We want a robotic lawn mower for our online shop, for people with up to 1,000 m² of lawn who don't want to think about mowing. Plan on 20,000 a year. It should cut 280 mm wide, run for an hour on a charge at 26 V and 75 W average, and climb a 35 per cent slope. Owners need to set the cut anywhere from 20 to 50 mm. Lawns have roots and humps, so when the cutter grounds it has to give by at least 10 mm and not lift a wheel. It lives outside from spring to autumn: IP44, plus the robotic mower standard EN 50636-2-107, with the blade stopped within 2 seconds.

It has to work with the dock and boundary wire we already sell. The dock's two sprung arms press on the mower's flanks, 283 mm apart and 165 mm above the lawn, and give 30 V at up to 2.5 A. The wire carries the dock's signal.

Everything goes out by courier, and returns are what kill our margin. The carton has to sit on half a pallet (800 x 600 mm) with 40 mm of packing all round, so keep the mower within 720 x 520 mm and 300 mm high, and under 13 kg so one person can lift it out. Owners must be able to change a blade by hand without tools. If a wheel, motor or battery fails, I want to post a part that the owner fits with ordinary hand tools, not get the whole mower back. We sell at about €999, so aim for a build cost of €300. How and where it's made is up to you.

# The design

**What the lawn and the courier ask**

At the 13 kg limit the mower weighs 128 N. A 35 per cent slope (19.3°) pulls it back with 128 x 0.33 = 42 N. On wheels of about 100 mm rolling radius that is 2.1 N m each. An hour at 75 W needs 75 Wh. Wet clippings, kerbs and a dropped carton are the other loads.

Positions below are from the middle of the rear axle: X forward, Y left, Z up. The lawn lies at Z -104.

**1. Three points on the ground**

Two driven wheels at the rear steer by their difference in speed, and one caster carries the nose. With two casters, four points would stand on uneven ground and a driven wheel could lose its load. Battery and wheel motors sit at the rear axle, for grip.

**2. One blade, set to the right**

One 280 mm blade needs one motor. Two half-width discs need two, and leave a strip between them. Loose razor blades on a disc need a screw each, so they fail the no-tools demand.

The wheels reach 178 mm out. A centred blade reaches 140 mm and would always leave 38 mm beside the wheel. Set 74 mm to the right, it reaches 214 mm, 36 mm past the wheel. The price is a lopsided body and a close edge on the right only, and even there the skirt keeps the blade about 50 mm from a wall.

**3. A deck that hangs and gives**

The blade motor stands on a moulded open deck with a guard rim. Guide posts would slide in grass dust, so two parallel links guide the deck, 80 mm long and 45 mm apart, on 6 mm stainless pins. Over the height range they swing from 30° below level to 4° above it, far from a dead centre.

An M10 x 1.5 spindle carries the lower stop and sets the cut from 15 to 60 mm. The deck can rise up to 20 mm from that stop. A motor for the height would cost money for a job done a few times a year. The lock nut holds with about 0.8 N m; 24 N of deck turns the thread with only 24 x 1.5 / 2π = 6 N mm.

**4. Blade drive and blade change**

The blade motor gives 0.6 N m at 3,300 rpm, about 200 W, against an estimated 60 W for mowing. The reserve is for tufts. Tip speed is 346 rad/s x 0.14 m = 48 m/s. It is brushless, because it takes most of the power, and brushes would wear with that current.

The blade is 1.6 mm C45 steel with six ground edges, welded to a steel disc. Two pins on the die-cast hub drive the disc, and two acetal hooks hold it until they are squeezed.

**5. Wheel drive as one box**

Each gearmotor is 118 mm long. End to end, two need 236 mm, and the box between the wheels is 172 mm wide. So each sits 45 mm off the axle behind an 18 to 54 tooth stage, at a different angle, and they pass side by side.

Torque is 1.2 x 3 x 0.9 = 3.2 N m at 40 rpm, against the 2.1 needed. Speed is about 0.42 m/s. These motors are brushed, which serves the cost. A 12 mm axle in two 6001 bearings keeps the wheel's load off the gearmotor.

The battery lies in the same box, which plugs into the chassis through a blind connector and hangs on four screws. That is the part we post.

**6. Nose: kerbs, knocks and lifting**

The 82 mm caster ball runs on a bent 8 mm rod. When the nose is lifted, the stem drops 8 mm and its magnet leaves a Hall sensor. The bumper has a ledge that lands on two braced posts below that sensor. Bumps are sensed from wheel current, so the bumper needs no switches.

A kerb may put an estimated 315 N on the ball. At the lower bush, 67 mm above the ball's axle, that gives 315 x 67 / 50 mm³ = 420 MPa in the rod. Plain S355 steel yields at 355 MPa and could take a slight set, and a bent stem can stick and hide a lift. So the rod is 42CrMo4, bent first, then quenched and tempered to 900 MPa yield; that adds heat treatment, and baking after zinc plating. A push-on clip hardly bites into so hard a rod, so a circlip in a groove holds the ball. The sleeve on the ball's other side is crimped on at a set distance from that groove.

**7. Stop, power and wiring**

- Eight 26650 cells of 3.8 Ah give 26 V x 3.8 Ah = 99 Wh. Cells of 3 Ah cost less, but give 78 Wh new and only 78 x 0.8 = 62 Wh after losing a fifth, against the 75 needed.
- Either of two switches under the red stop key clears a latch that drops the drive relays.
- One main board sits in a sealed bay. Each of its plugs fits only its own header.
- The blade motor's leads make a slack loop from deck to bay.
- Two coils near the front corners hear the boundary wire.
- Stainless contacts hang over the flanks at X 188, 159 to 175 mm above the lawn.

**How the pieces are made**

At 20,000 a year moulds pay, so most pieces are injection moulded, with draft and screw bosses built in.

- Glass-filled PP: chassis, deck, motor cap, drive box, its lid and wheel centres, for stiffness at low cost.
- PP: rear cover and bumper, which should bend and not crack.
- ASA for hood, stop key and hub caps, which meet sun, and for the bay lid; PC for the keypad surround.
- Glass-filled PA6: links, hanger, gear cases and hood hinge. Acetal: deck bobbin, hinge blocks and blade catch, which slide or spring.
- TPU treads and a pressed silicone key mat.
- Stamped: blade, disc, contacts and height scale. All are sheet of constant thickness.
- Sintered: gears, pinions and wheel drivers. Turned: axles. Headed: spindle and rain pins. Grooved while straight, bent, then quenched and tempered: caster rod.
- Bought: motors, battery, bearings, seals, switch, connectors and screws.

**Order of assembly and service**

1. Fit spindle nut, scale, bushes, coils and connector to the chassis, then caster, lift sensor and spindle.
2. Build deck, motor, links and hub; screw the hanger in from above and clip the bobbin.
3. Build the gear units, screw them to the drive box, add the battery, close the lid, plug the box in and screw it up from below.
4. Fit main board, bay lid and contacts.
5. Fit rear cover with keypad, then bumper and hood.
6. Fit the wheels, one M5 screw each under a snap cap, and clip the blade on last.

For service, the blade unclips by hand. The wheels come off, then the drive box.

**Check against the brief**

The model that follows still lacks one change named below, a lift sensor at the tail, and that holds up its release.

- 280 mm cut: met, 2 x 140 mm.
- One hour at 26 V, 75 W: met on paper. A new pack gives 99 / 75 = 1.32 h; after losing a fifth it still gives 26 x 3.8 x 0.8 = 79 Wh, or 1.05 h. The cells' peak current and an aged pack's full hour have to be tested.
- 1,000 m²: to be tested. It covers 0.42 x 0.28 x 3,600 = 423 m² an hour before overlap, so several charges.
- 35 per cent slope: torque met, 3.2 N m against 2.1 for the slope and an assumed 0.6 for rolling in grass; grip on wet grass to be tested. There is no friction brake, so with power off it may creep, at up to 0.04 m/s with the wheel motors shorted by relays. Whether the standard allows that must be settled before release; if not, the wheel drive needs a brake.
- Cut of 20 to 50 mm: met, 15 to 60. The full range takes 30 turns of the tool.
- Giving by 10 mm: met, 20 mm up to a 43 mm cut and 13 mm at 50. At 60 only 3 mm is left under the chassis' dome. The grounded deck takes up to 24 N of weight and 6 N of spring off the wheels; that none of them lifts is to be tested.
- IP44 and the 2 second stop: to be tested.
- Spring to autumn outside: not shown. Chassis, rear cover, bumper, keypad surround and treads meet sun too, so their PP, PC and TPU must be UV-stabilised grades, proved by weathering.
- EN 50636-2-107: missed at the tail; the rest of it to be tested. A lifted tail is seen only by the tilt sensor, which must let a 19.3° slope pass, so the rear wheels, 488 mm behind the ball, could be 488 x 0.33 = 160 mm up with the blade turning, and nearly twice that when it faces uphill. The drive box is screwed fast, so nothing at the tail would move a lift sensor: the box must hang with a little play, and its drop must stop the blade through a sensor and lead of its own. Its plug and seal have to follow that drop, and whether the wheel motors' torque can hide or fake one is to be tested.
- Size: met, about 635 x 455 x 262 mm; 673 long with the caster turned forward. The limit is 720 x 520 x 300.
- Mass: met, 11.4 kg against 13.
- Courier: open until the packed mower has been through drop tests.
- Dock: met in position, with contact faces 140.3 + 142.4 = 283 mm apart and 165 mm inside their 159 to 175; contact wear to be tested. Whether the dock has room for the skirt, 265 mm out on the right, must be checked on its drawing. Charging is cut at 8 x 3.6 = 28.8 V, which leaves 1.2 V of the dock's 30 for diode and leads; a full charge at 2.5 A and reading the wire's signal are to be tested.
- Blade without tools: met by design; squeeze force to be tested.
- Posted parts with hand tools: met for wheels, battery and drive box. The blade motor also comes out with hand tools, but its plugs lie in the sealed bay under the rear cover; whether owners manage that is to be tested.
- €300: not costed; pieces, moulds and assembly have to be priced before release. Brushed wheel motors, hand-set height, moulded pieces and thread-forming screws serve it.

Two weak spots remain. The hood is held only by magnets, so the packing presses on it. And the caster stem's two collars, of which the lower carries the nose, and the ball's crimped sleeve hardly bite into the hard rod either; whether they slip under knocks is to be tested.

design.py (build123d, millimetres) builds the pieces and their assembly, and ends with product, the parts list, where each made piece names the folder of its shop programs. Part 1 of 4:

FILE: design.py
"""Robotic lawn mower with a 280 mm cut: two driven wheels, a ball caster and a floating deck."""

import math
from bisect import bisect
from functools import cache
from itertools import accumulate

from build123d import *


# The mower's frame: X forward, Y left, Z up, from the middle of the rear axle.
LEAN = 6
LAWN = -104
WALL = 3
DRAFT = 0.8
SEAM = 1  # between neighbouring covers

# Thread-forming screws and their bosses
BOSS_D, PILOT_D, CLEAR_D, HEAD_ROOM = 8.6, 3.2, 4.6, 10.5
SMALL_BOSS_D, SMALL_PILOT_D, SMALL_CLEAR_D = 6.2, 2.2, 3.2
PILOT_DEPTH = 15

# Skins. An arch stands on ARCH_BASE: (x of its feet, half width, x and z of its crown, fullness).
ARCH_BASE = -70
HOOD_ARCHES = [(92, 134, -10, 112, 2.1), (100, 137, 12, 141, 2.6), (112, 140, 54, 148, 3.8), (132, 146, 103, 150, 4.3), (162, 152, 152, 150, 4.5),
               (203, 157, 203, 150, 4.7), (255, 159, 257, 148, 4.8), (303, 156, 312, 144, 5), (338, 151, 367, 138, 5.1), (357, 145, 422, 128, 5.2),
               (366, 142, 471, 111, 4.8), (370, 142, 504, 86, 3.6), (372, 143, 523, 49, 2.55), (373, 146, 528, -3, 2.1), (374, 149, 524, -55, 1.95)]
TAIL_ARCHES = [(-8, 168, -112, 64, 2.25), (-6, 169, -103, 90, 2.6), (-3, 171, -82, 108, 3.6), (0, 173, -50, 123, 6.2), (6, 175, -15, 130, 7),
               (25, 175, 22, 131, 6.6), (58, 167, 58, 130, 5.4), (94, 158, 94, 128, 4.6), (130, 154, 130, 123, 4.6), (166, 157, 166, 114, 4.6), (202, 160, 202, 102, 4.6)]
# The skirt: (x, y) at its lip and (x, y) at the roof, all round; and how far it has drawn in at each height.
SKIRT = [(56, 0, 62, 0), (58, -90, 64, -85), (82, -150, 84, -128), (118, -181, 118, -133), (136, -215, 145, -135), (159, -246, 172, -137), (205, -261, 215, -138),
         (270, -265, 270, -138), (325, -259, 318, -135), (364, -247, 352, -130), (398, -229, 380, -123), (423, -207, 404, -116), (443, -176, 424, -110),
         (455, -140, 441, -102), (465, -108, 458, -92), (489, -82, 483, -74), (512, -44, 508, -40), (520, 0, 516, 0), (512, 44, 508, 40), (489, 82, 483, 74),
         (462, 109, 454, 95), (436, 128, 425, 107), (408, 150, 398, 116), (376, 173, 368, 125), (335, 183, 330, 133), (270, 187, 270, 138), (200, 187, 200, 138),
         (148, 180, 150, 135), (113, 164, 115, 132), (78, 140, 82, 122), (58, 80, 64, 76)]
SKIRT_LEVELS = [(-50, 0), (-36, 0.03), (-22, 0.115), (-8, 0.27), (6, 0.52), (20, 0.78), (34, 0.915), (48, 0.96), (62, 0.982), (76, 1)]

# Chassis
ROOF, NOSE_ROOF = 73, 22
ROOF_SLOPE, NOSE_RIB_Z = (395, 452), 40
ROOF_RIBS_X, ROOF_RIBS_Y, ROOF_RIB_H = (114, 178, 330, 380), (-26, 22, 84), 12
LIP_LINE, LIP_BAND, LIP_BAND_X, LIP_STEP = [(40, -46), (385, -46), (460, -36), (560, -36)], 12, (100, 436), 0.6
ARCH_R = 113
SHELF_REAR, SHELF_HALF = -60, 104
NOSE_GAP_X, NOSE_GAP_HALF = 440, 104
NOSE_RIB_T, NOSE_WEB_KNEE, NOSE_WEB_FOOT, BRACE_Y = 2.6, (450, 98), -6, 33
SKIRT_SEAM_X = 166
SOCKET_AT, SOCKET_R, SOCKET_FOOT = (140, 133), 17, -35
BAY_X, BAY_HALF, BAY_TOP, BAY_CORNER = (-34, 178), 80, 110, 12
BAY_SCREWS = [(x, s * 87) for x in (-16, 66, 158) for s in (1, -1)] + [(-41, 0), (185, 0)]
COVER_SCREWS = [(x, s * y) for x, y in ((-49, 70), (104, 94)) for s in (1, -1)]
COVER_SEAT = 103
BOX_SCREWS, EAR_Z = [(x, s * 84) for x in (-41, 90) for s in (1, -1)], (50, 55)
PLUG_X, PLUG_SIZE, PLUG_FLOOR, PLUG_SEAL, PLUG_SEAL_R = -10.3, (10, 39), 75, (22, 54), 5  # the drive box's connector
MOTOR_LEAD, KEYPAD_LEAD, SENSOR_LEAD = (160, 46), (140, 24), (156, -46)
GROMMET_HOLE, GROMMET_GRIP, LEAD_D = 16, 6, 4
BREATHER_AT, BREATHER_HOLE, BREATHER_D, BREATHER_T = (106, 8), 5, 12, 0.3  # over the buzzer
# Leads in a grommet: diameter, and place from its middle
MOTOR_WAYS = [(6, 0, -3), (LEAD_D, 0, 3.2)]
SENSOR_WAYS = [(2.5, 3.8, 1.9), (2.5, 3.8, -1.9), (LEAD_D, -0.2, 4.2), (LEAD_D, -4, 0), (LEAD_D, -0.2, -4.2)]
SPRUE_POST, LEAD_CLIPS = (300, 44), [(372, 66), (372, 12), (372, -66)]
SWITCH_AT, SWITCH_HOLE = (156, 0), (30.2, 11.2)  # for a 30 x 11 rocker
SWITCH_PLINTH, SWITCH_FLANGE, SWITCH_SEAL_T, SWITCH_SEAL_GAP = 3, (35, 16), 1.5, 1
LID_SPRUE = (57, 0)
DRAIN_D = 2.5
COIL_SPOTS, COIL_FLOOR, COIL_POCKET_D, COIL_SEAT = [(476, 76), (476, -76)], -30, 29, 9
CONTACT_SCREWS = [(188, 119.3), (188, -121.4)]  # each strip's foot bears on the flank
CONTACT_REACH, CONTACT_DROP, CONTACT_W, CONTACT_T, CONTACT_BEND_R = 20, 18, 14, 1, 2
CONTACT_TAIL, STUD_X, STUD_D, TERMINAL_T, SPRING_WASHER_T = 20, -13, 4, 0.8, 0.5
TOOL_AT, TOOL_TOP, TOOL_LENGTH, TOOL_D = (260, 112), 96, 98, 19
SLEEVE_Z = (14, TOOL_TOP - 18)
SEAL_T, SEAL_GAP, SEAL_W, SEAL_LAP = 3, 2, 3.2, 0.2

# Hood, bumper and rear cover
HOOD_EDGE = [(70, 126.5), (120, 102), (172, 75), (300, 51), (432, 15), (472, 38), (494, 70), (496, 170)]
HOOD_REAR = [(66, 116), (112, 48), (117, 0)]
PANEL_HALF = 77
RIPPLE_X, RIPPLE_PITCH, RIPPLES, RIPPLE_SWEEP = 139, 21, 5, 28
SLOT_X, SLOT_HALF = 340, 62
RECESS_L, RECESS_HALF, RECESS_DEPTH = 62, 56, 0.6
FLANK_LINE, FLANK_STEP = [(128, 104), (200, 92), (300, 80), (400, 66), (500, 60)], 0.7
HINGE_AT, HINGE_HALF, HINGE_D, HINGE_LEG_Y, HINGE_STRIDE, HINGE_SEAT = (452, 93), 47, 10, 35, 13, 72
BLOCK_PITCH, BLOCK_W, BLOCK_FOOT = 25, 9, 3.5
PEDESTAL_X, PEDESTAL_Y = (430.5, 460.5), (26, 60)  # the hinge stands on two pedestals, whose fronts stop the hood
HOOD_OPEN, HOOD_STOP_X, HOOD_STOP_Y = 60, (474, 493), 7.5
HOOD_RESTS, HOOD_MAGNET = [(134, 62), (134, -62)], (8, 3)
BUMPER_FOOT = [(468, -36), (452, -4)]
NOTCH = [(63, -60), (60, -10), (45, 22), (45, 36), (62, 36), (62, 47)]
BUMPER_SCREWS, BUMPER_SEAT, FORK_Y, FORK_Z, FORK_THROAT = [(488, 53), (488, -53)], 29, 59.5, (6, 35), 499.5
LEDGE, LEDGE_Z, LEDGE_T, LEDGE_PLAY = [(530, 44), (512, 44), (505.5, 33), (505.5, 21), (514.5, 10)], 49.5, 2.8, 0.4
TAIL_FOOT = [(-130, 86), (50, 86), (92, 44), (170, 44)]
TAIL_CREASE, TAIL_HEEL = (-72, 114), 2.5  # the heel is a flat on which the mower stands
TAIL_OPEN_X, TAIL_OPEN_HALF = 112, 104
TAIL_RIB_X, TAIL_RIB_STAGGER, TAIL_RIB_Y, TAIL_RIB_PITCH, TAIL_RIBS = (-82, 53), 5, 97, 4.6, 4  # they run up to the keypad's surround
SURROUND_SCREWS, SURROUND_SEAT = [(x, s * y) for x, y in ((60, 66), (100, 42)) for s in (1, -1)], 131

# Keypad
BEZEL_TOP = 152
BEZEL = [(16, 52), (81, 33), 9]  # rear corner, front corner, x of the rear arc's crown
STOP_KEY = [(25, 28), (62, 15), 19]
KEYS = [[(64.5, -13), (74, -13), (74, 13), (64.5, 13)]] + [[(x, s * y) for x, y in key] for s in (1, -1) for key in (
    [(74, 15), (74, 25), (50, 33), (50, 22), (64.5, 16.5)], [(48, 22.7), (48, 33.6), (27, 40.6), (27, 30)])]
KEY_SWITCHES = [(69, 0)] + [(x, s * y) for x, y in ((68, 20.5), (55, 25.5), (38, 31.5)) for s in (1, -1)]
STOP_AT, STOP_SWITCHES, STOP_TRAVEL, STOP_TOP = (42, 0), [(40, 13), (40, -13)], 1.5, 156
KEY_BOARD_Z, BOARD_T, SWITCH_H = 140, 1.6, 2.5
KEY_BOARD, KEY_BOARD_INSET = [BEZEL[0], (102, 27), BEZEL[2]], 3.1  # it follows the bezel, and so carries all of the mat's rim
KEY_LAMPS = {"mowing": (69, 8), "charge": (31, -34), "fault": (31, 34)}  # they shine through three keys
KEY_BOARD_PROPS = [(x, s * y) for x, y in ((23, 41), (56, 32)) for s in (1, -1)]
MAT_T, MAT_GAP, MAT_CUP, MAT_SQUEEZE, SPOUT_D, STOP_FREE = 1.3, 0.2, 0.8, 0.9, 8.6, 0.5
KEY_BOARD_SCREWS = [(x, s * y) for x, y in ((28, 19), (90, 22)) for s in (1, -1)]
RAIN_PINS, RAIN_SEAT = [(95, 3.5), (95, -3.5)], 149
RAIN_PIN = [(0, -3), (0.7, -3), (1, -2.6), (1, 0), (1.5, 0), (1.5, 8.2), (1, 8.8), (0, 8.8)]
KEY_PLUG_AT = (86, 0)

# Deck: the guard rim's outer and inner outlines, and the windows between its arms
BLADE_AT, BLADE_ANGLE = (267, -74), 8
GUARD_OUT = [(112, -105), (132, -152), (160, -196), (195, -228), (243, -247), (285, -251), (332, -246), (370, -231), (403, -206), (420, -184), (414, -167), (410, -149),
             (417, -127), (433, -109), (437, -87), (427, -49), (423, -5), (427, 24), (437, 43), (439, 66), (428, 91), (401, 103), (356, 105), (301, 103), (241, 93),
             (191, 69), (150, 39), (121, -3), (108, -55)]
GUARD_IN = [(121, -100), (134, -139), (157, -175), (193, -205), (231, -220), (280, -224), (341, -217), (377, -203), (393, -182), (397, -154), (406, -128), (415, -100),
            (417, -60), (412, -21), (412, 12), (418, 42), (414, 74), (390, 85), (336, 81), (255, 76), (203, 60), (160, 32), (131, -7), (118, -55)]
GUARD_LINE = [(90, -76), (320, -76), (365, -70), (410, -60), (460, -60)]
GUARD_LIP, DECK_EAVE, DECK_PLATE = 9, -44, -24
PLATE_SHARE = 0.72
DECK_WINDOWS = [[(392, 44), (312, 24), (268, 34), (268, 66), (330, 68)], [(246, 30), (244, 62), (205, 47), (156, 14), (190, 2)],
                [(130, -96), (170, -96), (192, -108), (190, -24), (170, -36), (130, -36)], [(250, -146), (258, -210), (198, -194), (160, -158), (196, -134)],
                [(372, -172), (330, -136), (280, -146), (278, -210), (332, -205)]]
EJECTOR_MARKS, EJECTOR_D, EJECTOR_DEPTH = [(403, -168), (416, -118), (422, -71), (418, -5), (428, 62), (414, 88), (352, 94), (330, -233), (238, -234)], 8, 0.4
DECK_RIB_ANGLES, DECK_STAYS, DECK_RIB_H, DECK_SPRUE = (137, 228, 268), [(34, 37), (85, 64)], 6.5, (267, -12)
CUT_HEIGHTS = (15, 60)

# Two parallel links, one over the other, ahead of the blade motor and in line with it
LINK_L, LINK_HALF, LINK_ANGLE, LINK_RISE = 80, 30, 16, 45
PIN_D, PIN_L, PIN_GROOVE_D, PIN_CLIP_T, PIN_HOLE, EYE_D, EYE_W = 6, 75, 5, 0.7, 6.05, 12, 10
CHEEK_Y, CHEEK_T, PAD_Y, PAD_D = 32.2, 3, 35, 9  # the cheeks of motor cap and hanger, and the pads round their holes
LINK_RUN, LINK_SAG = LINK_L * math.cos(math.radians(LINK_ANGLE)), LINK_L * math.sin(math.radians(LINK_ANGLE))
DECK_PIVOTS = [(316, -12 + k * LINK_RISE) for k in (0, 1)]  # (x, z), the lower one first
HANGER_PIVOTS, CAP_PIVOTS = [(x + LINK_RUN, z + LINK_SAG) for x, z in DECK_PIVOTS], [(x - BLADE_AT[0], z) for x, z in DECK_PIVOTS]
HANGER_X, HANGER_FOOT, HANGER_HALF, HANGER_SEAT = (344, 401.5), 3, 41, 84
HANGER_SCREWS = [(x, BLADE_AT[1] + s * 36) for x in (350, 384) for s in (1, -1)]

# Height spindle, behind the blade motor and in line with it
SPINDLE_AT, SPINDLE_D, SPINDLE_PITCH, SPINDLE_AF, STEM_D = (206, BLADE_AT[1]), 10, 1.5, 13, 8
SPINDLE_FOOT, SPINDLE_SHOULDER, SPINDLE_NECK, SPINDLE_HEAD = -33, 14, 97, 7
NUT_AF, NUT_H, NUT_CROWN, STOP_NUT_H = 16, 8.4, 3, 5  # ISO 7040 and ISO 4035
WASHER_T, CLIP_T, GROOVE_D, GROOVE_W = 2, 0.9, 7, 0.95  # for a DIN 6799 clip
FLOAT, BOBBIN_D, BOBBIN_FLANGE, BOBBIN_WAIST, FORK_L = 20, 12.5, 2.2, 5, 30
SCALE_T, SCALE_BEND_R, SCALE_BACK, SCALE_W, SCALE_FOOT, SCALE_SCREW_Y = 1.2, 1.5, 11, 12, (17, 41), 16
SCALE_CORNER, SCALE_HOLE, TICK_PITCH, TICK_W, TICK_LENGTHS = 1.5, 10.6, 5, 1.8, (7, 4.5)

# Blade and its motor
TIP_R, TIP_HALF, FLANK, BLADE_T = 140, 5, 74, 1.6
NOTCH_FLOOR, NOTCH_HALVES = 65, (33, 46)
BLADE_Z, BLADE_KNEE, BLADE_RAMP, BLADE_SLOPE, BLADE_BEND_R = -60, 64, 38, 16, 6
BEVEL_ANGLE, BEVEL_FROM, BLADE_CORNER = 28, 110, 2
BLADE_HOLE, DISC_D, DISC_T, NOSE_D = 95, 104, 1.5, 45
WINDOW_R, WINDOW_HALF_ANGLE, DRIVE_PIN_R, DRIVE_PIN_D = (30, 45), 26, 29.5, 6
DISC_ANGLE, DRIVE_PIN_ANGLE, CATCH_BARB, CATCH_HALF = 11, -17, -2.8, 10
BARB_LAP, CATCH_TIP, LEG_T, SADDLE, WEB_T = 2, -7.5, (2.2, 2.8), (15, 40), 2.2
HUB_FLANGE_R, HUB_FLANGE_FLAT = 46, 35
MOTOR_D, MOTOR_L, MOTOR_PCD, MOTOR_PILOT = 72, 66, 48, 26
SHAFT_D, SHAFT_FLAT, SHAFT_SHOULDER, SHAFT_END = 10, 4.5, -30, -55
HUB_NECK, HUB_NECK_FLAT, CATCH_PLAY = 14.4, 6.4, 0.2
CAP_R, CAP_TOP, CAP_SCREW_R, CAP_ANGLES, LEAD_ANGLE = 41, 48, 46, (72, 150, 210, 288), 118
CAP_INLETS = (0, 240)

# Drive box; the gear units are measured outward from its side walls
BOX_X, BOX_HALF, BOX_RIM, BOX_CORNER = (-31, 81), 86, -56, 8
LID_Z, LID_LIP, SKID_DEPTH, FIN_TOP = -61, -53, 6, -8
LID_SCREWS = [(x, s * 92) for x in (-20, 72) for s in (1, -1)]
MOTOR_ANGLES = {1: 68, -1: 4}
MODULE, PINION_TEETH, GEAR_TEETH, BACKLASH = 1.25, 18, 54, 0.12
CENTRES = MODULE * (PINION_TEETH + GEAR_TEETH) / 2
GEARMOTOR_D, GEARMOTOR_L, GEARMOTOR_PCD, GEARMOTOR_PILOT, GEARMOTOR_RATIO = 42, 118, 35, 25, 33
CASE_BACK, CASE_RIM, CASE_R = 2, 27, (39.5, 27)
CASE_EARS = [(u, s * v) for u, v in ((26, 39.5), (55, 31.5)) for s in (1, -1)]
CASE_TAIL = (-45, 0)
BEARING_Z, BEARING_D, BEARING_W, LIP_SEAL_Z, LIP_SEAL_D, LIP_SEAL_W = (6, 30), 28, 8, 40, 22, 7  # 6001
SEAT_GRIP, SEAT_PLAY = 0.04, 0.01  # a side, of a bearing that is pressed into its bored seat, and of one that slides in it
O_RING_CORD, GLAND_R, GLAND_DEPTH = 3, 25, 2.25
GEAR_Z, GEAR_W = 15, 10
AXLE_D, AXLE_END, AXLE_FLATS, AXLE_FLAT_FROM, GEAR_SEAT_D, GEAR_FLATS, COLLAR_D = 12, 75, 9, 50, 15, 12.6, 17
TRACK_D, TRACK_FROM, STUB_D = 11.9, 38.5, 11  # the outer bearing passes the seal's track, and the seal's lip the flats
AXLE_DRILLED, AXLE_TAPPED = 18, 13
BATTERY, BATTERY_X, BATTERY_PLUG_AT = (54, 136, 54), -0.9, (5, -50)
PAD_SIZE, PAD_CORNER = (16, 120), 3

# Wheels, measured outward from the inner rim
WHEEL_Y, WHEEL_W, TREAD_R, SPIKE_R = 113, 64, 94, 106
LUGS, LUG_L, LUG_W, LUG_H, LUG_FROM, SPIKE_Z, CROWN_Z = 14, 42, 7, 4, 1.5, 9.5, 31
DRUM_R, WEB_Z, HUB_CAP_R = 91, 45, 73.5
DRUM_Z, DRUM_DRAFT, TREAD_STRETCH, TREAD_KEYS, TREAD_KEY_W = (3, 60.5), 0.7, 0.3, 6, 6
DRIVER_AF, WHEEL_WASHER, WHEEL_SPRUE = 19, (5.3, 20, 1.5), (17, 0)
WHEEL_SCREW_R, CAP_PEG_R = 81, 42
WHEEL_CLOCK = 180 - LEAN - 13 * 180 / LUGS

# Caster
STEM_X, TRAIL, BALL_R, BALL_HALF, ROD_D, ROD_BEND_R = 507, 19, 41, 35, 8, 10
ROD_CRANK_Z, ROD_OFFSET, STEM_TOP, CASTER_DROP, SWIVEL = -16, 48, 49, 8, 12
BALL_Z = LAWN + BALL_R
BALL_BEARING_D, BALL_SEAT = 22, BALL_HALF - 8  # 608
TOWER_Z, BUSH_D, COLLAR_W = (4, 30), 10, 8
TOWER_D, TOWER_STRAP_D, TOWER_RIB_T, TOWER_FILLET, TOWER_DRAFT = 17, 19.4, 2.8, 0.7, 0.6  # at the roof
TOWER_STAYS = [(53, 180), (56, 150), (56, 210), (42, 115), (42, 245)]  # length and direction from the stem
STOP_SLEEVE = (ROD_D, 12, 4)
CIRCLIP, CIRCLIP_GROOVE = (7.6, 10.6, 0.8), 0.9  # DIN 471, for the 8 mm rod

# Lift sensor, potted in its housing over the caster's stem
LIFT_X, LIFT_HALF, LIFT_Z, LIFT_WALL, LIFT_EAR_T = (STEM_X - 8.5, STEM_X + 2.5), 16, (53.5, 64), 1.5, 2.4
LIFT_BOARD_Z, POTTING_TOP, LIFT_SCREWS, LIFT_LEAD = 57, 63, [(STEM_X - 3, 27), (STEM_X - 3, -27)], (12, 61)
LIFT_PARTS, LIFT_PART_SIZE = {"switch": (STEM_X - 0.3, 0), "capacitor": (STEM_X - 1, -4.5), "resistor": (STEM_X - 5.5, -2)}, (3.6, 3.2, 1.3)

# Main board
MAIN_BOARD_AT, MAIN_BOARD_SIZE, MAIN_BOARD_Z = (70, 0), (124, 140), 80
MAIN_BOARD_SCREWS = [(x, y) for x in (14, 126) for y in (64, -64)] + [(70, 22), (70, -22)]
POWER_PLUGS, POWER_PITCH = {"battery": (19, 0), "phases": (122, 46), "switch": (43, 0)}, 3.96
POWER_POLES = {"battery": 5, "phases": 6, "switch": 4}  # two contacts for each heavy lead; no plug fits another's header
SIGNAL_PLUGS = {"charge": (124, -12), "left coil": (124, -23.5), "right coil": (124, -37.5), "lift": (124, -52.5), "left wheel": (17, 36), "right wheel": (17, -36),
                "blade Hall": (58, 54), "keypad": KEY_PLUG_AT}
SIGNAL_POLES, SIGNAL_PITCH = {name: poles for poles, name in enumerate(SIGNAL_PLUGS, 2)}, 2.5  # 2 to 9 poles, so that these too fit only their own
SIGNAL_PIECES = {name: f"{word}-pole connector" for name, word in zip(SIGNAL_PLUGS, ("Two", "Three", "Four", "Five", "Six", "Seven", "Eight", "Nine"))}

STAND = Pos(0, 0, SPIKE_R) * Rot(-LEAN, 0, 0) * Plane((0, 0, 0), x_dir=(0, 0, 1), z_dir=(0, 1, 0)).location
BLADE_DROP = BLADE_RAMP * math.sin(math.radians(BLADE_SLOPE)) + (2 * BLADE_BEND_R + BLADE_T) * (1 - math.cos(math.radians(BLADE_SLOPE)))
DECK_TRAVEL = [LAWN + h - (BLADE_Z - BLADE_DROP) for h in CUT_HEIGHTS]
SPINDLE_TOWER = (SPINDLE_SHOULDER + STOP_NUT_H + DECK_TRAVEL[1], SPINDLE_NECK + DECK_TRAVEL[0] - SCALE_T)
TICKS = [SPINDLE_HEAD + SCALE_T + h - CUT_HEIGHTS[0] for h in range(CUT_HEIGHTS[0], CUT_HEIGHTS[1] + 1, TICK_PITCH)]
SCALE_TOP = TICKS[-1] + 4
CLIP_SEAT = DECK_PLATE - WALL - 0.3 - BOBBIN_FLANGE
# Springs: wire, outside diameter, active coils, free length and fitted length
DECK_SPRING = (0.8, 13.5, 7, 39, SPINDLE_SHOULDER - WASHER_T - DECK_PLATE - BOBBIN_FLANGE)
STOP_SPRING = (0.7, 10.2, 4, 17, STOP_TOP - 2 - KEY_BOARD_Z - BOARD_T - MAT_CUP)
UPPER_COLLAR_Z = TOWER_Z[1] + 1 + CASTER_DROP
CASTER_SPRING = (0.7, 11, 4, 19, LIFT_Z[0] - UPPER_COLLAR_Z - COLLAR_W)
BOX_TOP = ROOF - WALL
HUB_TOP = SHAFT_SHOULDER - WASHER_T - BLADE_Z
TRAY_Z = KEY_BOARD_Z + BOARD_T + SWITCH_H + MAT_GAP
DRIVER_Z = (AXLE_FLAT_FROM + BOX_HALF - WHEEL_Y, WEB_Z)
BLOCK_SEAT = HINGE_AT[1] + HINGE_D / 2 + 0.15
BAY_LID_Z = BAY_TOP + SEAL_GAP
CUT = Mode.SUBTRACT
KEEP = Mode.INTERSECT
FOOT = (Align.CENTER, Align.CENTER, Align.MIN)


def arch(foot, half, x, z, fullness, count=20):
    """Evenly spaced points of one arch of a skin; its flanks lean in a little, for draft."""
    up = Vector(x - foot, 0, z - ARCH_BASE)
    turns = [k * math.pi / 600 for k in range(601)]
    rise = [math.sin(t) ** (2 / fullness) if 0 < k < 600 else 0 for k, t in enumerate(turns)]
    fine = [Vector(foot, math.copysign(abs(math.cos(t)) ** (2 / fullness), math.cos(t)) * (half - 0.03 * up.Z * r), ARCH_BASE) + up * r for t, r in zip(turns, rise)]
    run = [0, *accumulate((b - a).length for a, b in zip(fine, fine[1:]))]
    spots = [(bisect(run, s := run[-1] * k / count) - 1, s) for k in range(1, count)]
    return [fine[0], *(fine[i] + (fine[i + 1] - fine[i]) * ((s - run[i]) / (run[i + 1] - run[i])) for i, s in spots), fine[-1]]


def ring_of(points):
    """A smooth closed outline through points."""
    return Wire([Edge.make_spline(points, periodic=True, parameters=list(range(len(points) + 1)))])


def skin(sections, inset, closed=False):
    """A solid lofted through flat sections of points, its surface moved inward by inset."""
    wires = []
    for i, row in enumerate(sections):
        last, points = len(row) - 1, []
        square = (row[last // 3] - row[0]).cross(row[2 * last // 3] - row[0]).normalized()
        for j, p in enumerate(row):
            along = row[(j + 1) % len(row)] - row[j - 1] if closed else row[min(j + 1, last)] - row[max(j - 1, 0)]
            inward = square.cross(along).normalized()
            onward = sections[min(i + 1, len(sections) - 1)][j] - sections[max(i - 1, 0)][j]
            points.append(p + inward * (inset * min(math.hypot(1, onward.dot(inward) / onward.dot(square)), 3)))
        wires.append(ring_of(points) if closed else Wire([Edge.make_spline(points, parameters=list(range(len(row)))), Edge.make_line(points[-1], points[0])]))
    return Solid.make_loft(wires)


@cache
def hood_skin(inset=0):
    """The body from which keypad surround, hood and bumper are cut."""
    return skin([arch(*row) for row in HOOD_ARCHES], inset)


def on_floor(z):
    """(x, z) of a point that touches the floor when the mower is stood on end."""
    return (z * math.sin(math.radians(LEAN)) - SPIKE_R) / math.cos(math.radians(LEAN)), z


@cache
def tail_skin(inset=0):
    """The body of the rear cover; its flat tail runs down to the heel."""
    x, z = on_floor(TAIL_FOOT[0][1] + TAIL_HEEL)
    heel = Vector(x, 0, z)
    inward = Vector(0, 1, 0).cross(Vector(TAIL_CREASE[0], 0, TAIL_CREASE[1]) - heel).normalized()
    return skin([arch(*row) for row in TAIL_ARCHES], inset).split(Plane(heel + inward * inset, z_dir=inward))


@cache
def skirt_skin(inset=0):
    """The body of the chassis; it bulges to the right, round the deck."""
    return skin([[Vector(x + (u - x) * share, y + (v - y) * share, z) for x, y, u, v in SKIRT] for z, share in SKIRT_LEVELS], inset, closed=True)


def inset_points(points, inset, z):
    """The points of an anticlockwise outline, moved inward, at height z."""
    row = [Vector(x, y, z) for x, y in points]
    return [p + Vector(0, 0, 1).cross(row[(j + 1) % len(row)] - row[j - 1]).normalized() * inset for j, p in enumerate(row)]


def both_sides(half):
    """An outline from its left half, given as (x, y) toward the middle."""
    return half + [(x, -y) for x, y in half[::-1] if y]


def polar(r, angle, at=(0, 0)):
    return at[0] + r * math.cos(math.radians(angle)), at[1] + r * math.sin(math.radians(angle))


def outline(points, radius=0):
    """A flat face that looks up, with rounded corners."""
    turn = sum(a[0] * b[1] - a[1] * b[0] for a, b in zip(points, points[1:] + points[:1]))
    face = Face(Wire.make_polygon(points if turn > 0 else points[::-1]))
    return face.fillet_2d(radius, face.vertices()) if radius else face


def frame(xs, half, radius, grow=0):
    """A rounded rectangle from xs[0] to xs[1], half wide to each side, grown all round."""
    return outline(both_sides([(xs[0] - grow, half + grow), (xs[1] + grow, half + grow)]), radius + grow)


def side_prism(profile, y0=-400, y1=400):
    """A profile of (x, z), drawn across the mower."""
    return Solid.extrude(Face(Wire.make_polygon([(x, y0, z) for x, z in profile])), (0, y1 - y0, 0))


def plan_prism(face, z0=-120, z1=220):
    return Solid.extrude(Pos(0, 0, z0) * face, (0, 0, z1 - z0))


def under(line, lift=0):
    """All that lies below a line of (x, z)."""
    return side_prism([(x, z + lift) for x, z in line] + [(line[-1][0], -200), (line[0][0], -200)])


def wheel_room(side, grow=0):
    """The room of one wheel: round above the axle, open below it."""
    r, y = ARCH_R + grow, side * SHELF_HALF
    edge = Wire([Edge.make_three_point_arc((r, y, 0), (0, y, r), (-r, y, 0)), *Wire.make_polygon([(-r, y, 0), (-r - 4, y, -150), (r + 4, y, -150), (r, y, 0)], close=False).edges()])
    return Solid.extrude(Face(edge), (0, side * 200, 0))


def drafted(face, root, tip, mode=Mode.ADD, draft=DRAFT):
    """Extrudes a face from height root to height tip, narrowing as it goes."""
    if tip < root:
        face = Rot(180, 0, 0) * Face(face.outer_wire().mirror(Plane.XZ))
    extrude(Pos(0, 0, root) * face, abs(tip - root), dir=(0, 0, 1 if tip > root else -1), taper=draft, mode=mode)


def bosses(spots, root, tip, d, mode=Mode.ADD, draft=DRAFT):
    """Round bosses, or cored holes, along Z: d across at the tip and wider toward the root."""
    radii = (d / 2 + abs(tip - root) * math.tan(math.radians(draft)), d / 2)
    with Locations(*[(x, y, min(root, tip)) for x, y in spots]):
        Cone(*(radii if root < tip else radii[::-1]), abs(tip - root), align=FOOT, mode=mode)


def holes(spots, z0, z1, d, mode=CUT):
    """Straight holes along Z."""
    with Locations(*[(x, y, min(z0, z1)) for x, y in spots]):
        Cylinder(d / 2, abs(z1 - z0), align=FOOT, mode=mode)


def pilots(spots, mouth, floor, d=PILOT_D):
    """Cored holes for thread-forming screws, which narrow toward their floor."""
    bosses(spots, mouth, floor, d + 0.1 - 2 * abs(floor - mouth) * math.tan(math.radians(0.55)), CUT, 0.55)


def ribs(lines, root, tip, t=1.6, mode=Mode.ADD, draft=0.6):
    """Straight ribs between pairs of points, t thick at the tip."""
    solids, flare = [], abs(tip - root) * math.tan(math.radians(draft))
    for a, b in lines:
        run = Vector(*b) - Vector(*a)
        ends = [Wire.make_rect(run.length + 2 * f, t + 2 * f, Plane(Vector(*a, z) + run / 2, run, (0, 0, 1))) for z, f in ((root, flare), (tip, 0))]
        solids.append(Solid.make_loft(ends, ruled=True))
    add(solids, mode=mode)


def sprue_post(spot, root, tip):
    """A cross of ribs, on which the mould's sprue stands."""
    ribs([(polar(5, a, spot), polar(-5, a, spot)) for a in (0, 90)], root, tip, 2.6)


def turned(profile, mode=Mode.ADD):
    """Revolves a profile of (r, z) about Z."""
    revolve(Face(Wire.make_polygon([(r, 0, z) for r, z in profile])), Axis.Z, mode=mode)


def stadium(length, width, x=0, y=0):
    """A slot-shaped face along X."""
    with BuildSketch() as sketch:
        with Locations((x, y)):
            SlotOverall(length, width)
    return sketch.face()


def flatted(d, flat, both=False):
    """The section of a shaft with a flat at that distance from its axis, or with two."""
    with BuildSketch() as sketch:
        Circle(d / 2)
        with Locations((0, 0 if both else flat - d)):
            Rectangle(2 * d, 2 * flat if both else 2 * d, mode=KEEP)
    return sketch.face()


def round_plug(size, grow=0):
    """A rounded rectangle about the drive box's connector."""
    return frame((PLUG_X - size[0] / 2, PLUG_X + size[0] / 2), size[1] / 2, 0.6 if size == PLUG_SIZE else PLUG_SEAL_R, grow)


def hexagon(across_flats, x=0, y=0):
    """A hexagon with two corners on a line along X."""
    return outline([polar(across_flats / math.sqrt(3), a, (x, y)) for a in range(0, 360, 60)])


def in_pairs(spots, pitch):
    return [(x + s * pitch / 2, y) for x, y in spots for s in (1, -1)]


def axle_frame(side, angle, out=BOX_HALF):
    """Z points outward along the axle on that side; X is raised from the forward direction by angle."""
    x, z = polar(1, angle)
    return Plane((0, side * out, 0), x_dir=(x, 0, z), z_dir=(0, side, 0)).location


HINGE_BLOCKS = [(HINGE_AT[0], s * HINGE_HALF) for s in (1, -1)]
HINGE_LEGS = [(HINGE_AT[0] - back, s * HINGE_LEG_Y) for back in (0, HINGE_STRIDE) for s in (1, -1)]
SCALE_SCREWS = [(SPINDLE_AT[0], SPINDLE_AT[1] + s * SCALE_SCREW_Y) for s in (1, -1)]
CAP_SCREWS = [polar(CAP_SCREW_R, a) for a in CAP_ANGLES]
MOTOR_SCREWS = [polar(MOTOR_PCD / 2, a) for a in range(45, 360, 90)]
GEARMOTOR_SCREWS = [polar(GEARMOTOR_PCD / 2, a) for a in range(45, 360, 90)]
WHEEL_SCREWS = [polar(WHEEL_SCREW_R, a) for a in range(30, 360, 120)]
CAP_PEGS = [polar(CAP_PEG_R, a) for a in range(30, 360, 120)]


# ---------------------------------------------------------------- chassis and covers

def over_roof(drop=0):
    """All that lies above the chassis' roof, which steps down toward the nose."""
    (x0, x1), shift = ROOF_SLOPE, 0.4 * drop
    return side_prism([(0, ROOF - drop), (x0 - shift, ROOF - drop), (x1 - shift, NOSE_ROOF - drop), (600, NOSE_ROOF - drop), (600, 200), (0, 200)])


def chassis_room(wall=WALL):
    """The hollow under the chassis, open toward the drive box and the caster."""
    with BuildPart() as room:
        add(skirt_skin(wall))
        add(over_roof(wall), mode=CUT)
        drafted(outline(both_sides([(SHELF_REAR - 20, SHELF_HALF + 3), (108, SHELF_HALF + 3)])), -80, ROOF - wall)
        drafted(outline(both_sides([(NOSE_GAP_X, NOSE_GAP_HALF), (560, NOSE_GAP_HALF)])), -80, NOSE_ROOF - wall, draft=2)
    return room.part


def pedestal(side, grow=0):
    """The top of one of the hood hinge's pedestals."""
    return Pos(0, side * sum(PEDESTAL_Y) / 2) * frame(PEDESTAL_X, (PEDESTAL_Y[1] - PEDESTAL_Y[0]) / 2, 4, grow)


def tower_plan(front_d, lines):
    """The caster's tower, front_d across in its front half, with ribs between pairs of points; their roots are rounded, as a kerb bends them."""
    with BuildSketch() as plan:
        with Locations((STEM_X, 0)):
            Circle(front_d / 2)
            Rectangle(front_d, 2 * front_d, align=(Align.MAX, Align.CENTER), mode=CUT)
            Circle(TOWER_D / 2)
        for (x0, y0), (x1, y1) in lines:
            with Locations(((x0 + x1) / 2, (y0 + y1) / 2)):
                Rectangle(math.hypot(x1 - x0, y1 - y0), TOWER_RIB_T, math.degrees(math.atan2(y1 - y0, x1 - x0)))
        for amount in (TOWER_FILLET, -TOWER_FILLET):
            offset(amount=amount)
    return plan.face()


def make_chassis():
    """Skirt and roof in one; it carries the board bay, the deck's links, the caster and the drive box."""
    dome, (tower_foot, tower_top) = (BLADE_AT[0] - 3, BLADE_AT[1]), SPINDLE_TOWER
    nut_floor = tower_top - NUT_H - NUT_CROWN
    with BuildPart() as room:
        add(chassis_room())
        grid = [((x, -150 if x < BLADE_AT[0] else ROOF_RIBS_Y[0] - 1.5), (x, 150)) for x in ROOF_RIBS_X] + [((ROOF_RIBS_X[0] + 0.3, y), (ROOF_RIBS_X[-1] - 0.3, y)) for y in ROOF_RIBS_Y]
        ribs(grid, BOX_TOP, BOX_TOP - ROOF_RIB_H, 1.9, CUT)
        for coil in COIL_SPOTS:  # a web ties each skirt's end to its coil pocket
            x, y = NOSE_WEB_KNEE[0], math.copysign(NOSE_WEB_KNEE[1], coil[1])
            ribs([((x, y), coil), ((x, y), (x, y + math.copysign(35, y)))], NOSE_ROOF, NOSE_WEB_FOOT, NOSE_RIB_T, CUT)
            bosses([(x, y)], NOSE_ROOF, NOSE_WEB_FOOT, NOSE_RIB_T + 1, CUT)
        with BuildPart(mode=CUT):  # five-sided socket inside the left skirt
            corners = lambda r: outline([polar(r, a, SOCKET_AT) for a in range(0, 360, 72)], 3)
            drafted(corners(SOCKET_R + 2), ROOF, SOCKET_FOOT, draft=0.5)
            drafted(corners(SOCKET_R - 0.8), SOCKET_FOOT, ROOF, CUT, 0.5)
    with BuildPart() as chassis:
        add(skirt_skin())
        # raised band along the lip of both skirts
        add(skirt_skin(-LIP_STEP) & under(LIP_LINE, LIP_BAND) & side_prism([(LIP_BAND_X[0] - 2, -60), (LIP_BAND_X[1] + 2, -60), (LIP_BAND_X[1], -20), (LIP_BAND_X[0], -20)]))
        add([over_roof(), under(LIP_LINE), wheel_room(1), wheel_room(-1)], mode=CUT)
        add(plan_prism(outline(both_sides([(SHELF_REAR, 84), (-30, SHELF_HALF), (100, SHELF_HALF)]), 6), BOX_TOP, ROOF))
        add(room.part, mode=CUT)
        # seam across both skirts
        add(side_prism([(SKIRT_SEAM_X - 0.6, -50), (SKIRT_SEAM_X + 0.6, -50), (SKIRT_SEAM_X + 1.8, 75), (SKIRT_SEAM_X - 1.8, 75)]).cut(skirt_skin(0.8)), mode=CUT)
        # board bay
        drafted(frame(BAY_X, BAY_HALF, BAY_CORNER, 0.4), ROOF, BAY_TOP, draft=0.6)
        drafted(frame(BAY_X, BAY_HALF, BAY_CORNER, -2.4), BAY_TOP, ROOF, CUT, 0.6)
        bosses(BAY_SCREWS, ROOF, BAY_LID_Z - 4, BOSS_D - 0.6)
        inward = lambda x, y, reach: (x, y - math.copysign(reach, y)) if y else (x - math.copysign(reach, x), y)
        ribs([(inward(*p, 3), inward(*p, 8)) for p in BAY_SCREWS], ROOF, BAY_TOP - 6)
        pilots(BAY_SCREWS, BAY_LID_Z - 4, BAY_LID_Z - 4 - PILOT_DEPTH)
        bosses(BAY_SCREWS, BOX_TOP, BAY_LID_Z - 6 - PILOT_DEPTH, 3.6, CUT)
        bosses(MAIN_BOARD_SCREWS, ROOF, MAIN_BOARD_Z, SMALL_BOSS_D)
        pilots(MAIN_BOARD_SCREWS, MAIN_BOARD_Z, BOX_TOP + 1.3, SMALL_PILOT_D)
        bosses([MOTOR_LEAD], BOX_TOP, ROOF - GROMMET_GRIP, GROMMET_HOLE + 5)
        holes([MOTOR_LEAD], ROOF - GROMMET_GRIP, ROOF, GROMMET_HOLE)
        # blind bosses for the drive box, and the stepped pocket of its connector and seal
        bosses(BOX_SCREWS, BOX_TOP, EAR_Z[1], BOSS_D)
        pilots(BOX_SCREWS, EAR_Z[1], EAR_Z[1] + PILOT_DEPTH)
        drafted(round_plug(PLUG_SEAL, WALL), ROOF, PLUG_FLOOR)
        drafted(round_plug(PLUG_SEAL, -0.6), PLUG_FLOOR, PLUG_FLOOR + WALL)
        drafted(round_plug(PLUG_SEAL, 0.4), BOX_TOP, BOX_TOP + SEAL_GAP, CUT)
        drafted(round_plug(PLUG_SEAL, -SEAL_W - 0.3), BOX_TOP + SEAL_GAP, PLUG_FLOOR, CUT)
        add(plan_prism(round_plug(PLUG_SIZE, 0.2), PLUG_FLOOR, PLUG_FLOOR + WALL), mode=CUT)
        # hollow posts for the rear cover, and hollow pedestals for the hood's hinge
        bosses(COVER_SCREWS, ROOF, COVER_SEAT, HEAD_ROOM + 5)
        bosses(COVER_SCREWS, BOX_TOP, COVER_SEAT - WALL, HEAD_ROOM, CUT)
        holes(COVER_SCREWS, COVER_SEAT - WALL, COVER_SEAT, CLEAR_D)
        flare = (HINGE_SEAT - NOSE_ROOF + WALL) * math.tan(math.radians(DRAFT))
        with BuildPart():
            # two ribs slope down to the top of the caster's tower, and run round its front as a strap
            rib_y = (TOWER_STRAP_D - TOWER_RIB_T) / 2
            drafted(tower_plan(TOWER_STRAP_D, [((PEDESTAL_X[0] - 3, y), (STEM_X, y)) for y in (rib_y, -rib_y)]), NOSE_ROOF - WALL, NOSE_RIB_Z, draft=TOWER_DRAFT)
            add(side_prism([(PEDESTAL_X[1], NOSE_RIB_Z), (STEM_X - TOWER_STRAP_D / 2, TOWER_Z[1]), (600, TOWER_Z[1]), (600, 200), (PEDESTAL_X[1], 200)]), mode=CUT)
            for s in (1, -1):
                drafted(pedestal(s, flare), NOSE_ROOF - WALL, HINGE_SEAT)
            # braces from the pedestals to the lift sensor's posts, on which the bumper lands
            ribs([((PEDESTAL_X[1] - 2, math.copysign(BRACE_Y, y)), (x, y)) for x, y in LIFT_SCREWS], NOSE_ROOF - WALL, LIFT_Z[0] - 0.5, NOSE_RIB_T)
            add(over_roof(1), mode=KEEP)
        for s in (1, -1):
            drafted(pedestal(s, flare - WALL), NOSE_ROOF - WALL, HINGE_SEAT - WALL, CUT)
        holes(HINGE_LEGS, HINGE_SEAT - WALL, HINGE_SEAT, CLEAR_D)
        # dome over the blade motor, and hollow posts that take the bosses of the links' hanger
        bosses([dome], ROOF, CAP_TOP + DECK_TRAVEL[1] + 2 * WALL, 2 * CAP_R + 12, draft=10)
        bosses([dome], BOX_TOP, CAP_TOP + DECK_TRAVEL[1] + WALL, 2 * CAP_R + 7, CUT, 10)
        bosses(HANGER_SCREWS, ROOF, HANGER_SEAT + WALL, BOSS_D + 5)
        bosses(HANGER_SCREWS, BOX_TOP, HANGER_SEAT, BOSS_D - 0.3, CUT)
        bosses(HANGER_SCREWS, BOX_TOP, BOX_TOP + 1, BOSS_D, CUT, 45)
        holes(HANGER_SCREWS, HANGER_SEAT, HANGER_SEAT + WALL, CLEAR_D)
        # tower of the height spindle, with the pocket of its nut and the bosses of its scale
        drafted(hexagon(NUT_AF + 5, *SPINDLE_AT), ROOF, tower_top)
        drafted(hexagon(NUT_AF + 5, *SPINDLE_AT), ROOF, nut_floor - 4)
        bosses([SPINDLE_AT], nut_floor - 4, tower_foot, 16.5)
        bosses(SCALE_SCREWS, ROOF, tower_top, SMALL_BOSS_D)
        bosses(SCALE_SCREWS, BOX_TOP, nut_floor, SMALL_BOSS_D)
        pilots(SCALE_SCREWS, tower_top, tower_top - 9.5, SMALL_PILOT_D)
        drafted(hexagon(NUT_AF + 0.25, *SPINDLE_AT), tower_top, tower_top - NUT_H, CUT, 0.5)
        bosses([SPINDLE_AT], tower_top - NUT_H, nut_floor, 13.2, CUT, 20)
        bosses([SPINDLE_AT], tower_foot, nut_floor, SPINDLE_D + 0.3, CUT, 0.5)
        # the tool's sleeve, the post that the sprue feeds, and the contacts' bosses
        bosses([TOOL_AT], BOX_TOP, SLEEVE_Z[0], TOOL_D + 5, draft=0.6)
        bosses([TOOL_AT], ROOF, SLEEVE_Z[1], TOOL_D + 6.5)
        bosses([TOOL_AT], SLEEVE_Z[1], SLEEVE_Z[0], tool_d(SLEEVE_Z[0]) - 0.04, CUT, 0.5)
        sprue_post(SPRUE_POST, ROOF, BAY_TOP)
        bosses(CONTACT_SCREWS, BOX_TOP, ROOF - PILOT_DEPTH - 1.5, BOSS_D)
        pilots(CONTACT_SCREWS, ROOF, ROOF - PILOT_DEPTH)
        # pairs of ribs that keep the contacts from turning, and that grip the sensors' leads
        ribs([((x, y - 7), (x, y + 7)) for x, y in in_pairs(CONTACT_SCREWS, CONTACT_W + 2.2)], ROOF, ROOF + 2.5, 1.8)
        ribs([((x - 5, y + s * (LEAD_D / 2 + 0.9)), (x + 5, y + s * (LEAD_D / 2 + 0.9))) for x, y in LEAD_CLIPS for s in (1, -1)], ROOF, ROOF + 6, 1.8)
        # nose: coil pockets, the foot of the caster's tower with its stays, and bosses for bumper and lift sensor
        stem = (STEM_X, 0)
        bosses(COIL_SPOTS, NOSE_ROOF, COIL_FLOOR, COIL_POCKET_D, draft=1.5)
        fillet(chassis.edges().filter_by(GeomType.CIRCLE).filter_by_position(Axis.Z, COIL_FLOOR - 0.1, COIL_FLOOR + 0.1), 5)
        bosses(COIL_SPOTS, NOSE_ROOF + 8, COIL_FLOOR + WALL, COIL_POCKET_D - 2 * WALL, CUT, 1.5)
        bosses(COIL_SPOTS, COIL_FLOOR + WALL, COIL_FLOOR + WALL + COIL_SEAT, SMALL_BOSS_D)
        pilots(COIL_SPOTS, COIL_FLOOR + WALL + COIL_SEAT, COIL_FLOOR + WALL, SMALL_PILOT_D)
        holes([(x - 9.6, y) for x, y in COIL_SPOTS], COIL_FLOOR, COIL_FLOOR + WALL, DRAIN_D)
        drafted(tower_plan(TOWER_D, [(polar(*stay, stem), stem) for stay in TOWER_STAYS]), NOSE_ROOF - WALL, TOWER_Z[0], draft=TOWER_DRAFT)
        holes([stem], *TOWER_Z, BUSH_D)
        bosses(BUMPER_SCREWS, NOSE_ROOF, BUMPER_SEAT, BOSS_D)
        bosses(BUMPER_SCREWS, NOSE_ROOF - WALL, BUMPER_SEAT - PILOT_DEPTH - 1.5, BOSS_D)
        pilots(BUMPER_SCREWS, BUMPER_SEAT, BUMPER_SEAT - PILOT_DEPTH)
        bosses(LIFT_SCREWS, NOSE_ROOF, LIFT_Z[0], SMALL_BOSS_D)
        pilots(LIFT_SCREWS, LIFT_Z[0], LIFT_Z[0] - 12.5, SMALL_PILOT_D)
        bosses(LIFT_SCREWS, NOSE_ROOF - WALL, LIFT_Z[0] - 14.5, 2.8, CUT)
    return chassis.part


def behind_hood(gap=0):
    """The plan of all that lies behind the hood's rear edge."""
    (x0, y0), (x1, y1), (x2, _) = [(x - gap, y) for x, y in HOOD_REAR]
    with BuildSketch() as plan:
        with BuildLine():
            RadiusArc((x0, y0), (x1, y1), 260)
            ThreePointArc((x1, y1), (x2, 0), (x1, -y1))
            RadiusArc((x1, -y1), (x0, -y0), 260)
            Polyline((x0, -y0), (x0, -200), (-150, -200), (-150, 200), (x0, 200), (x0, y0))
        make_face()
    return plan.face()


def off_hood(gap=0):
    """All that lies below and ahead of the hood's edge."""
    (x0, z0), (x1, z1) = HOOD_EDGE[0], HOOD_EDGE[-1]
    return side_prism([(x - gap * (x > 400), z + gap) for x, z in [(x0 - 130, z0), *HOOD_EDGE]] + [(x1, 260), (640, 260), (640, -200), (x0 - 130, -200)])


def bow(x, half, sweep, width):
    """A band across the hood, with its middle at x and its ends swept back."""
    with BuildSketch() as band:
        with BuildLine():
            for shift in (0, width):
                ThreePointArc((x - sweep + shift, half), (x + shift, 0), (x - sweep + shift, -half))
            for y in (half, -half):
                Line((x - sweep, y), (x - sweep + width, y))
        make_face()
    return band.face()


def hood_slot():
    with BuildSketch() as slot:
        add(bow(SLOT_X, SLOT_HALF - 3, 12, 7))
        with Locations(*[(SLOT_X - 6, s * (SLOT_HALF - 4)) for s in (1, -1)]):
            RectangleRounded(15, 9, 3)
    return slot.face()

def make_hood():
    """The red hood: a centre panel with five ripples, a slot and a recess, and a raised band along each flank. It is hinged at the nose; magnets in its two rests keep it shut."""
    seat, rest = BLOCK_SEAT, BAY_LID_Z + WALL
    screws, stop_ribs = in_pairs(HINGE_BLOCKS, BLOCK_PITCH), [y + s * HOOD_STOP_Y for _, y in HINGE_BLOCKS for s in (1, -1)]
    # a pedestal's front, swung back to where it meets the shut hood
    front = [Vector(PEDESTAL_X[1] - HINGE_AT[0] + drop * math.tan(math.radians(DRAFT)), 0, HINGE_SEAT - HINGE_AT[1] - drop).rotate(Axis.Y, -HOOD_OPEN) for drop in (-10, 40)]
    with BuildPart() as room:
        add(hood_skin(WALL))
        bosses(screws, 135, seat, BOSS_D - 0.6, CUT)
        ribs([((x - 9, y), (x + 9, y)) for x, y in HINGE_BLOCKS], 135, seat, 2, CUT, 0.5)
        bosses(HOOD_RESTS, 155, rest, HOOD_MAGNET[0] + 2.8, CUT, 0.5)
        for y in stop_ribs:  # the inner ones clear the hinge's shoulders
            ribs([((HINGE_AT[0] - 40, y), (HOOD_STOP_X[0] + 2, y))], 135, seat + 2.5 if abs(y) < HINGE_HALF else HINGE_AT[1], 1.5, CUT, 0.5)
        with BuildPart(mode=CUT):  # the stop's four ribs
            ribs([((HOOD_STOP_X[0], y), (HOOD_STOP_X[1], y)) for y in stop_ribs], 135, HINGE_SEAT, 1.4, draft=0.5)
            add(under([(HINGE_AT[0] + p.X, HINGE_AT[1] + p.Z) for p in front]), mode=CUT)
    with BuildPart() as hood:
        add(hood_skin())
        add(hood_skin(-FLANK_STEP) & under(FLANK_LINE))
        add([off_hood(), plan_prism(behind_hood())], mode=CUT)
        ripples = [plan_prism(bow(RIPPLE_X + k * RIPPLE_PITCH, PANEL_HALF - 3, RIPPLE_SWEEP, 3.5), 120) for k in range(RIPPLES)]
        add([(hood_skin(-0.8) & ripple) for ripple in ripples])
        creases = [plan_prism(outline([(60, s * PANEL_HALF), (480, s * PANEL_HALF), (480, s * (PANEL_HALF + 2)), (60, s * (PANEL_HALF + 2))]), 90) for s in (1, -1)]
        add([crease.cut(hood_skin(0.7)) for crease in creases], mode=CUT)
        add(plan_prism(frame((SLOT_X - 2, SLOT_X + RECESS_L), RECESS_HALF, 6), 100).cut(hood_skin(RECESS_DEPTH), plan_prism(bow(SLOT_X - 40, SLOT_HALF - 3, 12, 43), 90, 230)), mode=CUT)
        add([room.part, plan_prism(hood_slot(), 100)], mode=CUT)
        pilots(screws[0::2], seat, seat + 13.2)
        pilots(screws[1::2], seat, seat + 21)
        bosses(HOOD_RESTS, rest, 145.5, HOOD_MAGNET[0] - 1.2, CUT, 0.5)
        holes(HOOD_RESTS, rest, rest + HOOD_MAGNET[1] + 0.1, HOOD_MAGNET[0] + 0.2)
    return hood.part


def front_prism(face, x0=440, x1=560):
    """A face drawn in (y, z), drawn along the mower."""
    return Solid.extrude(Plane.YZ.offset(x0) * face, (x1 - x0, 0, 0))


def bumper_rear():
    """The bumper's rear edge, as (x, z) from the bottom up."""
    return BUMPER_FOOT + [(x + SEAM, z - SEAM) for x, z in HOOD_EDGE[4:]]


def bumper_notch():
    return outline(NOTCH + [(-y, z) for y, z in NOTCH[::-1]], 3)


def make_bumper():
    """The nose cap, notched for the caster, with a raised pad round its slot."""
    rear = bumper_rear()
    with BuildPart() as room:
        add(hood_skin(WALL))
        for x, y in BUMPER_SCREWS:  # slotted tabs
            with BuildPart(mode=Mode.PRIVATE) as tab:
                with BuildSketch(Plane.YZ.offset(x - 6)):
                    with Locations((y, BUMPER_SEAT + WALL / 2)):
                        Rectangle(13, WALL - 0.16)
                extrude(amount=50, taper=-0.5)
                add(plan_prism(stadium(20 + CLEAR_D, CLEAR_D, x - 10, y)), mode=CUT)
            add(tab.part, mode=CUT)
            with BuildPart(mode=CUT):  # a fork round the chassis' edge takes knocks and lifting
                with BuildSketch(Plane.YZ.offset(x)):
                    with Locations((math.copysign(FORK_Y, y), sum(FORK_Z) / 2)):
                        Rectangle(1.6, FORK_Z[1] - FORK_Z[0])
                extrude(amount=40, taper=-0.5)
                add(side_prism([(x, NOSE_ROOF + 0.25), (FORK_THROAT, NOSE_ROOF + 0.15), (FORK_THROAT, NOSE_ROOF - WALL - 0.15), (x, NOSE_ROOF - WALL - 0.25)]), mode=CUT)
        with BuildPart(mode=CUT):  # a ledge over the slot passes knocks to the chassis' braced posts, and keeps them off the lift sensor
            (back, _), (front, half) = min(LEDGE), max(LEDGE)
            with BuildSketch(Plane.YZ.offset(back)):
                with Locations((0, LEDGE_Z)):
                    Rectangle(2 * half, LEDGE_T)
            extrude(amount=front - back, taper=-0.5)
            add(plan_prism(outline(both_sides(LEDGE))), mode=KEEP)
            holes(LIFT_SCREWS, NOSE_ROOF, LIFT_Z[0], SMALL_BOSS_D + 2 * LEDGE_PLAY)
    with BuildPart() as bumper:
        add(hood_skin())
        add(hood_skin(-1.2) & front_prism(outline([(-92, 10), (92, 10), (84, 58), (-84, 58)], 14)))
        add(side_prism(rear + [(600, rear[-1][1]), (600, rear[0][1])]), mode=KEEP)
        add([room.part, front_prism(bumper_notch(), 498)], mode=CUT)
    return bumper.part


def tail_opening():
    return outline(both_sides([(TAIL_OPEN_X, TAIL_OPEN_HALF), (260, TAIL_OPEN_HALF + 40)]), 12)


def make_rear_cover():
    """Wheel arches and tail, with four ribs along each arch; the keypad stands on it."""
    with BuildPart() as room:
        add(tail_skin(WALL))
        bosses(COVER_SCREWS, 135, COVER_SEAT, BOSS_D - 0.6, CUT)
        bosses(SURROUND_SCREWS, 135, SURROUND_SEAT - 8, 10.5, CUT)
    with BuildPart() as cover:
        add(tail_skin())
        x0, ends = TAIL_RIB_X[0], [(TAIL_RIB_X[1] + k * TAIL_RIB_STAGGER, s * (TAIL_RIB_Y + k * TAIL_RIB_PITCH)) for k in range(TAIL_RIBS) for s in (1, -1)]
        add([tail_skin(-0.8) & plan_prism(outline([(x0, y - 1.1), (x1, y - 1.1), (x1, y + 1.1), (x0, y + 1.1)]), 80) for x1, y in ends])
        add([under(TAIL_FOOT + [(250, TAIL_FOOT[-1][1])]), side_prism([(TAIL_FOOT[-1][0] + 2, -100), (260, -100), (260, 200), (TAIL_FOOT[-1][0] - 4, 200)]), wheel_room(1), wheel_room(-1)], mode=CUT)
        add([plan_prism(tail_opening()), side_prism([on_floor(60), on_floor(120), (-130, 120), (-130, 60)]), room.part], mode=CUT)
        pilots(COVER_SCREWS, COVER_SEAT, COVER_SEAT + 16.5)
        # seats of the keypad's board and surround, and the way for its lead
        bosses(SURROUND_SCREWS, SURROUND_SEAT - 5, SURROUND_SEAT, 9)
        bosses(SURROUND_SCREWS, SURROUND_SEAT - 9, SURROUND_SEAT - WALL, 6.4, CUT)
        holes(SURROUND_SCREWS, SURROUND_SEAT - WALL, SURROUND_SEAT, SMALL_CLEAR_D)
        bosses(KEY_BOARD_SCREWS, 127.5, KEY_BOARD_Z, SMALL_BOSS_D)
        pilots(KEY_BOARD_SCREWS, KEY_BOARD_Z, KEY_BOARD_Z - 10, SMALL_PILOT_D)
        ribs([(polar(7, a, STOP_AT), polar(-7, a, STOP_AT)) for a in (0, 90)], 129, KEY_BOARD_Z, 2.2)
        ribs([((x - 3, y), (x + 3, y)) for x, y in KEY_BOARD_PROPS], 129, KEY_BOARD_Z, 1.8)
        add(plan_prism(key_lead_window(), 110, 135), mode=CUT)
    return cover.part


def key_lead_window():
    return frame((KEY_PLUG_AT[0] - 7, KEY_PLUG_AT[0] + 7), 15, 3)


def fan(shape, grow=0):
    """A keypad outline: a trapezium with a bowed rear edge, grown all round."""
    (x0, y0), (x1, y1), crown = shape
    with BuildSketch() as sketch:
        with BuildLine():
            ThreePointArc((x0, y0), (crown, 0), (x0, -y0))
            Polyline((x0, -y0), (x1, -y1), (x1, y1), (x0, y0))
        make_face()
        if grow:
            offset(amount=grow, kind=Kind.INTERSECTION)
        fillet(sketch.vertices(), 2.5 + max(grow, 0))
    return sketch.face()


def make_keypad_surround():
    """The glossy rear end of the hood's line, with a raised bezel round the keys."""
    with BuildPart() as room:
        add(hood_skin(WALL))
        drafted(fan(BEZEL, -WALL + 0.6), 125, BEZEL_TOP - WALL, draft=1.5)
        bosses(SURROUND_SCREWS, 155, SURROUND_SEAT, SMALL_BOSS_D, CUT)
        drafted(Rot(0, 0, 90) * stadium(17, 10, 0, -RAIN_PINS[0][0]), 152, RAIN_SEAT - WALL, CUT)
    with BuildPart() as surround:
        add(hood_skin())
        add(plan_prism(behind_hood(SEAM), 110), mode=KEEP)
        drafted(fan(BEZEL, 0.6), 125, BEZEL_TOP, draft=1.5)
        fillet(surround.faces().sort_by(Axis.Z)[-1].edges(), 1.2)
        add(tail_skin(-0.3), mode=CUT)
        add(room.part, mode=CUT)
        add([plan_prism(face, BEZEL_TOP - WALL - 1) for face in [fan(STOP_KEY)] + [outline(key, 1) for key in KEYS]], mode=CUT)
        add(plan_prism(Rot(0, 0, 90) * stadium(15, 8, 0, -RAIN_PINS[0][0]), RAIN_SEAT), mode=CUT)
        holes(RAIN_PINS, RAIN_SEAT - WALL, RAIN_SEAT, 3.3)
        pilots(SURROUND_SCREWS[:2], SURROUND_SEAT, SURROUND_SEAT + 11, SMALL_PILOT_D)
        pilots(SURROUND_SCREWS[2:], SURROUND_SEAT, SURROUND_SEAT + 16, SMALL_PILOT_D)
    return surround.part
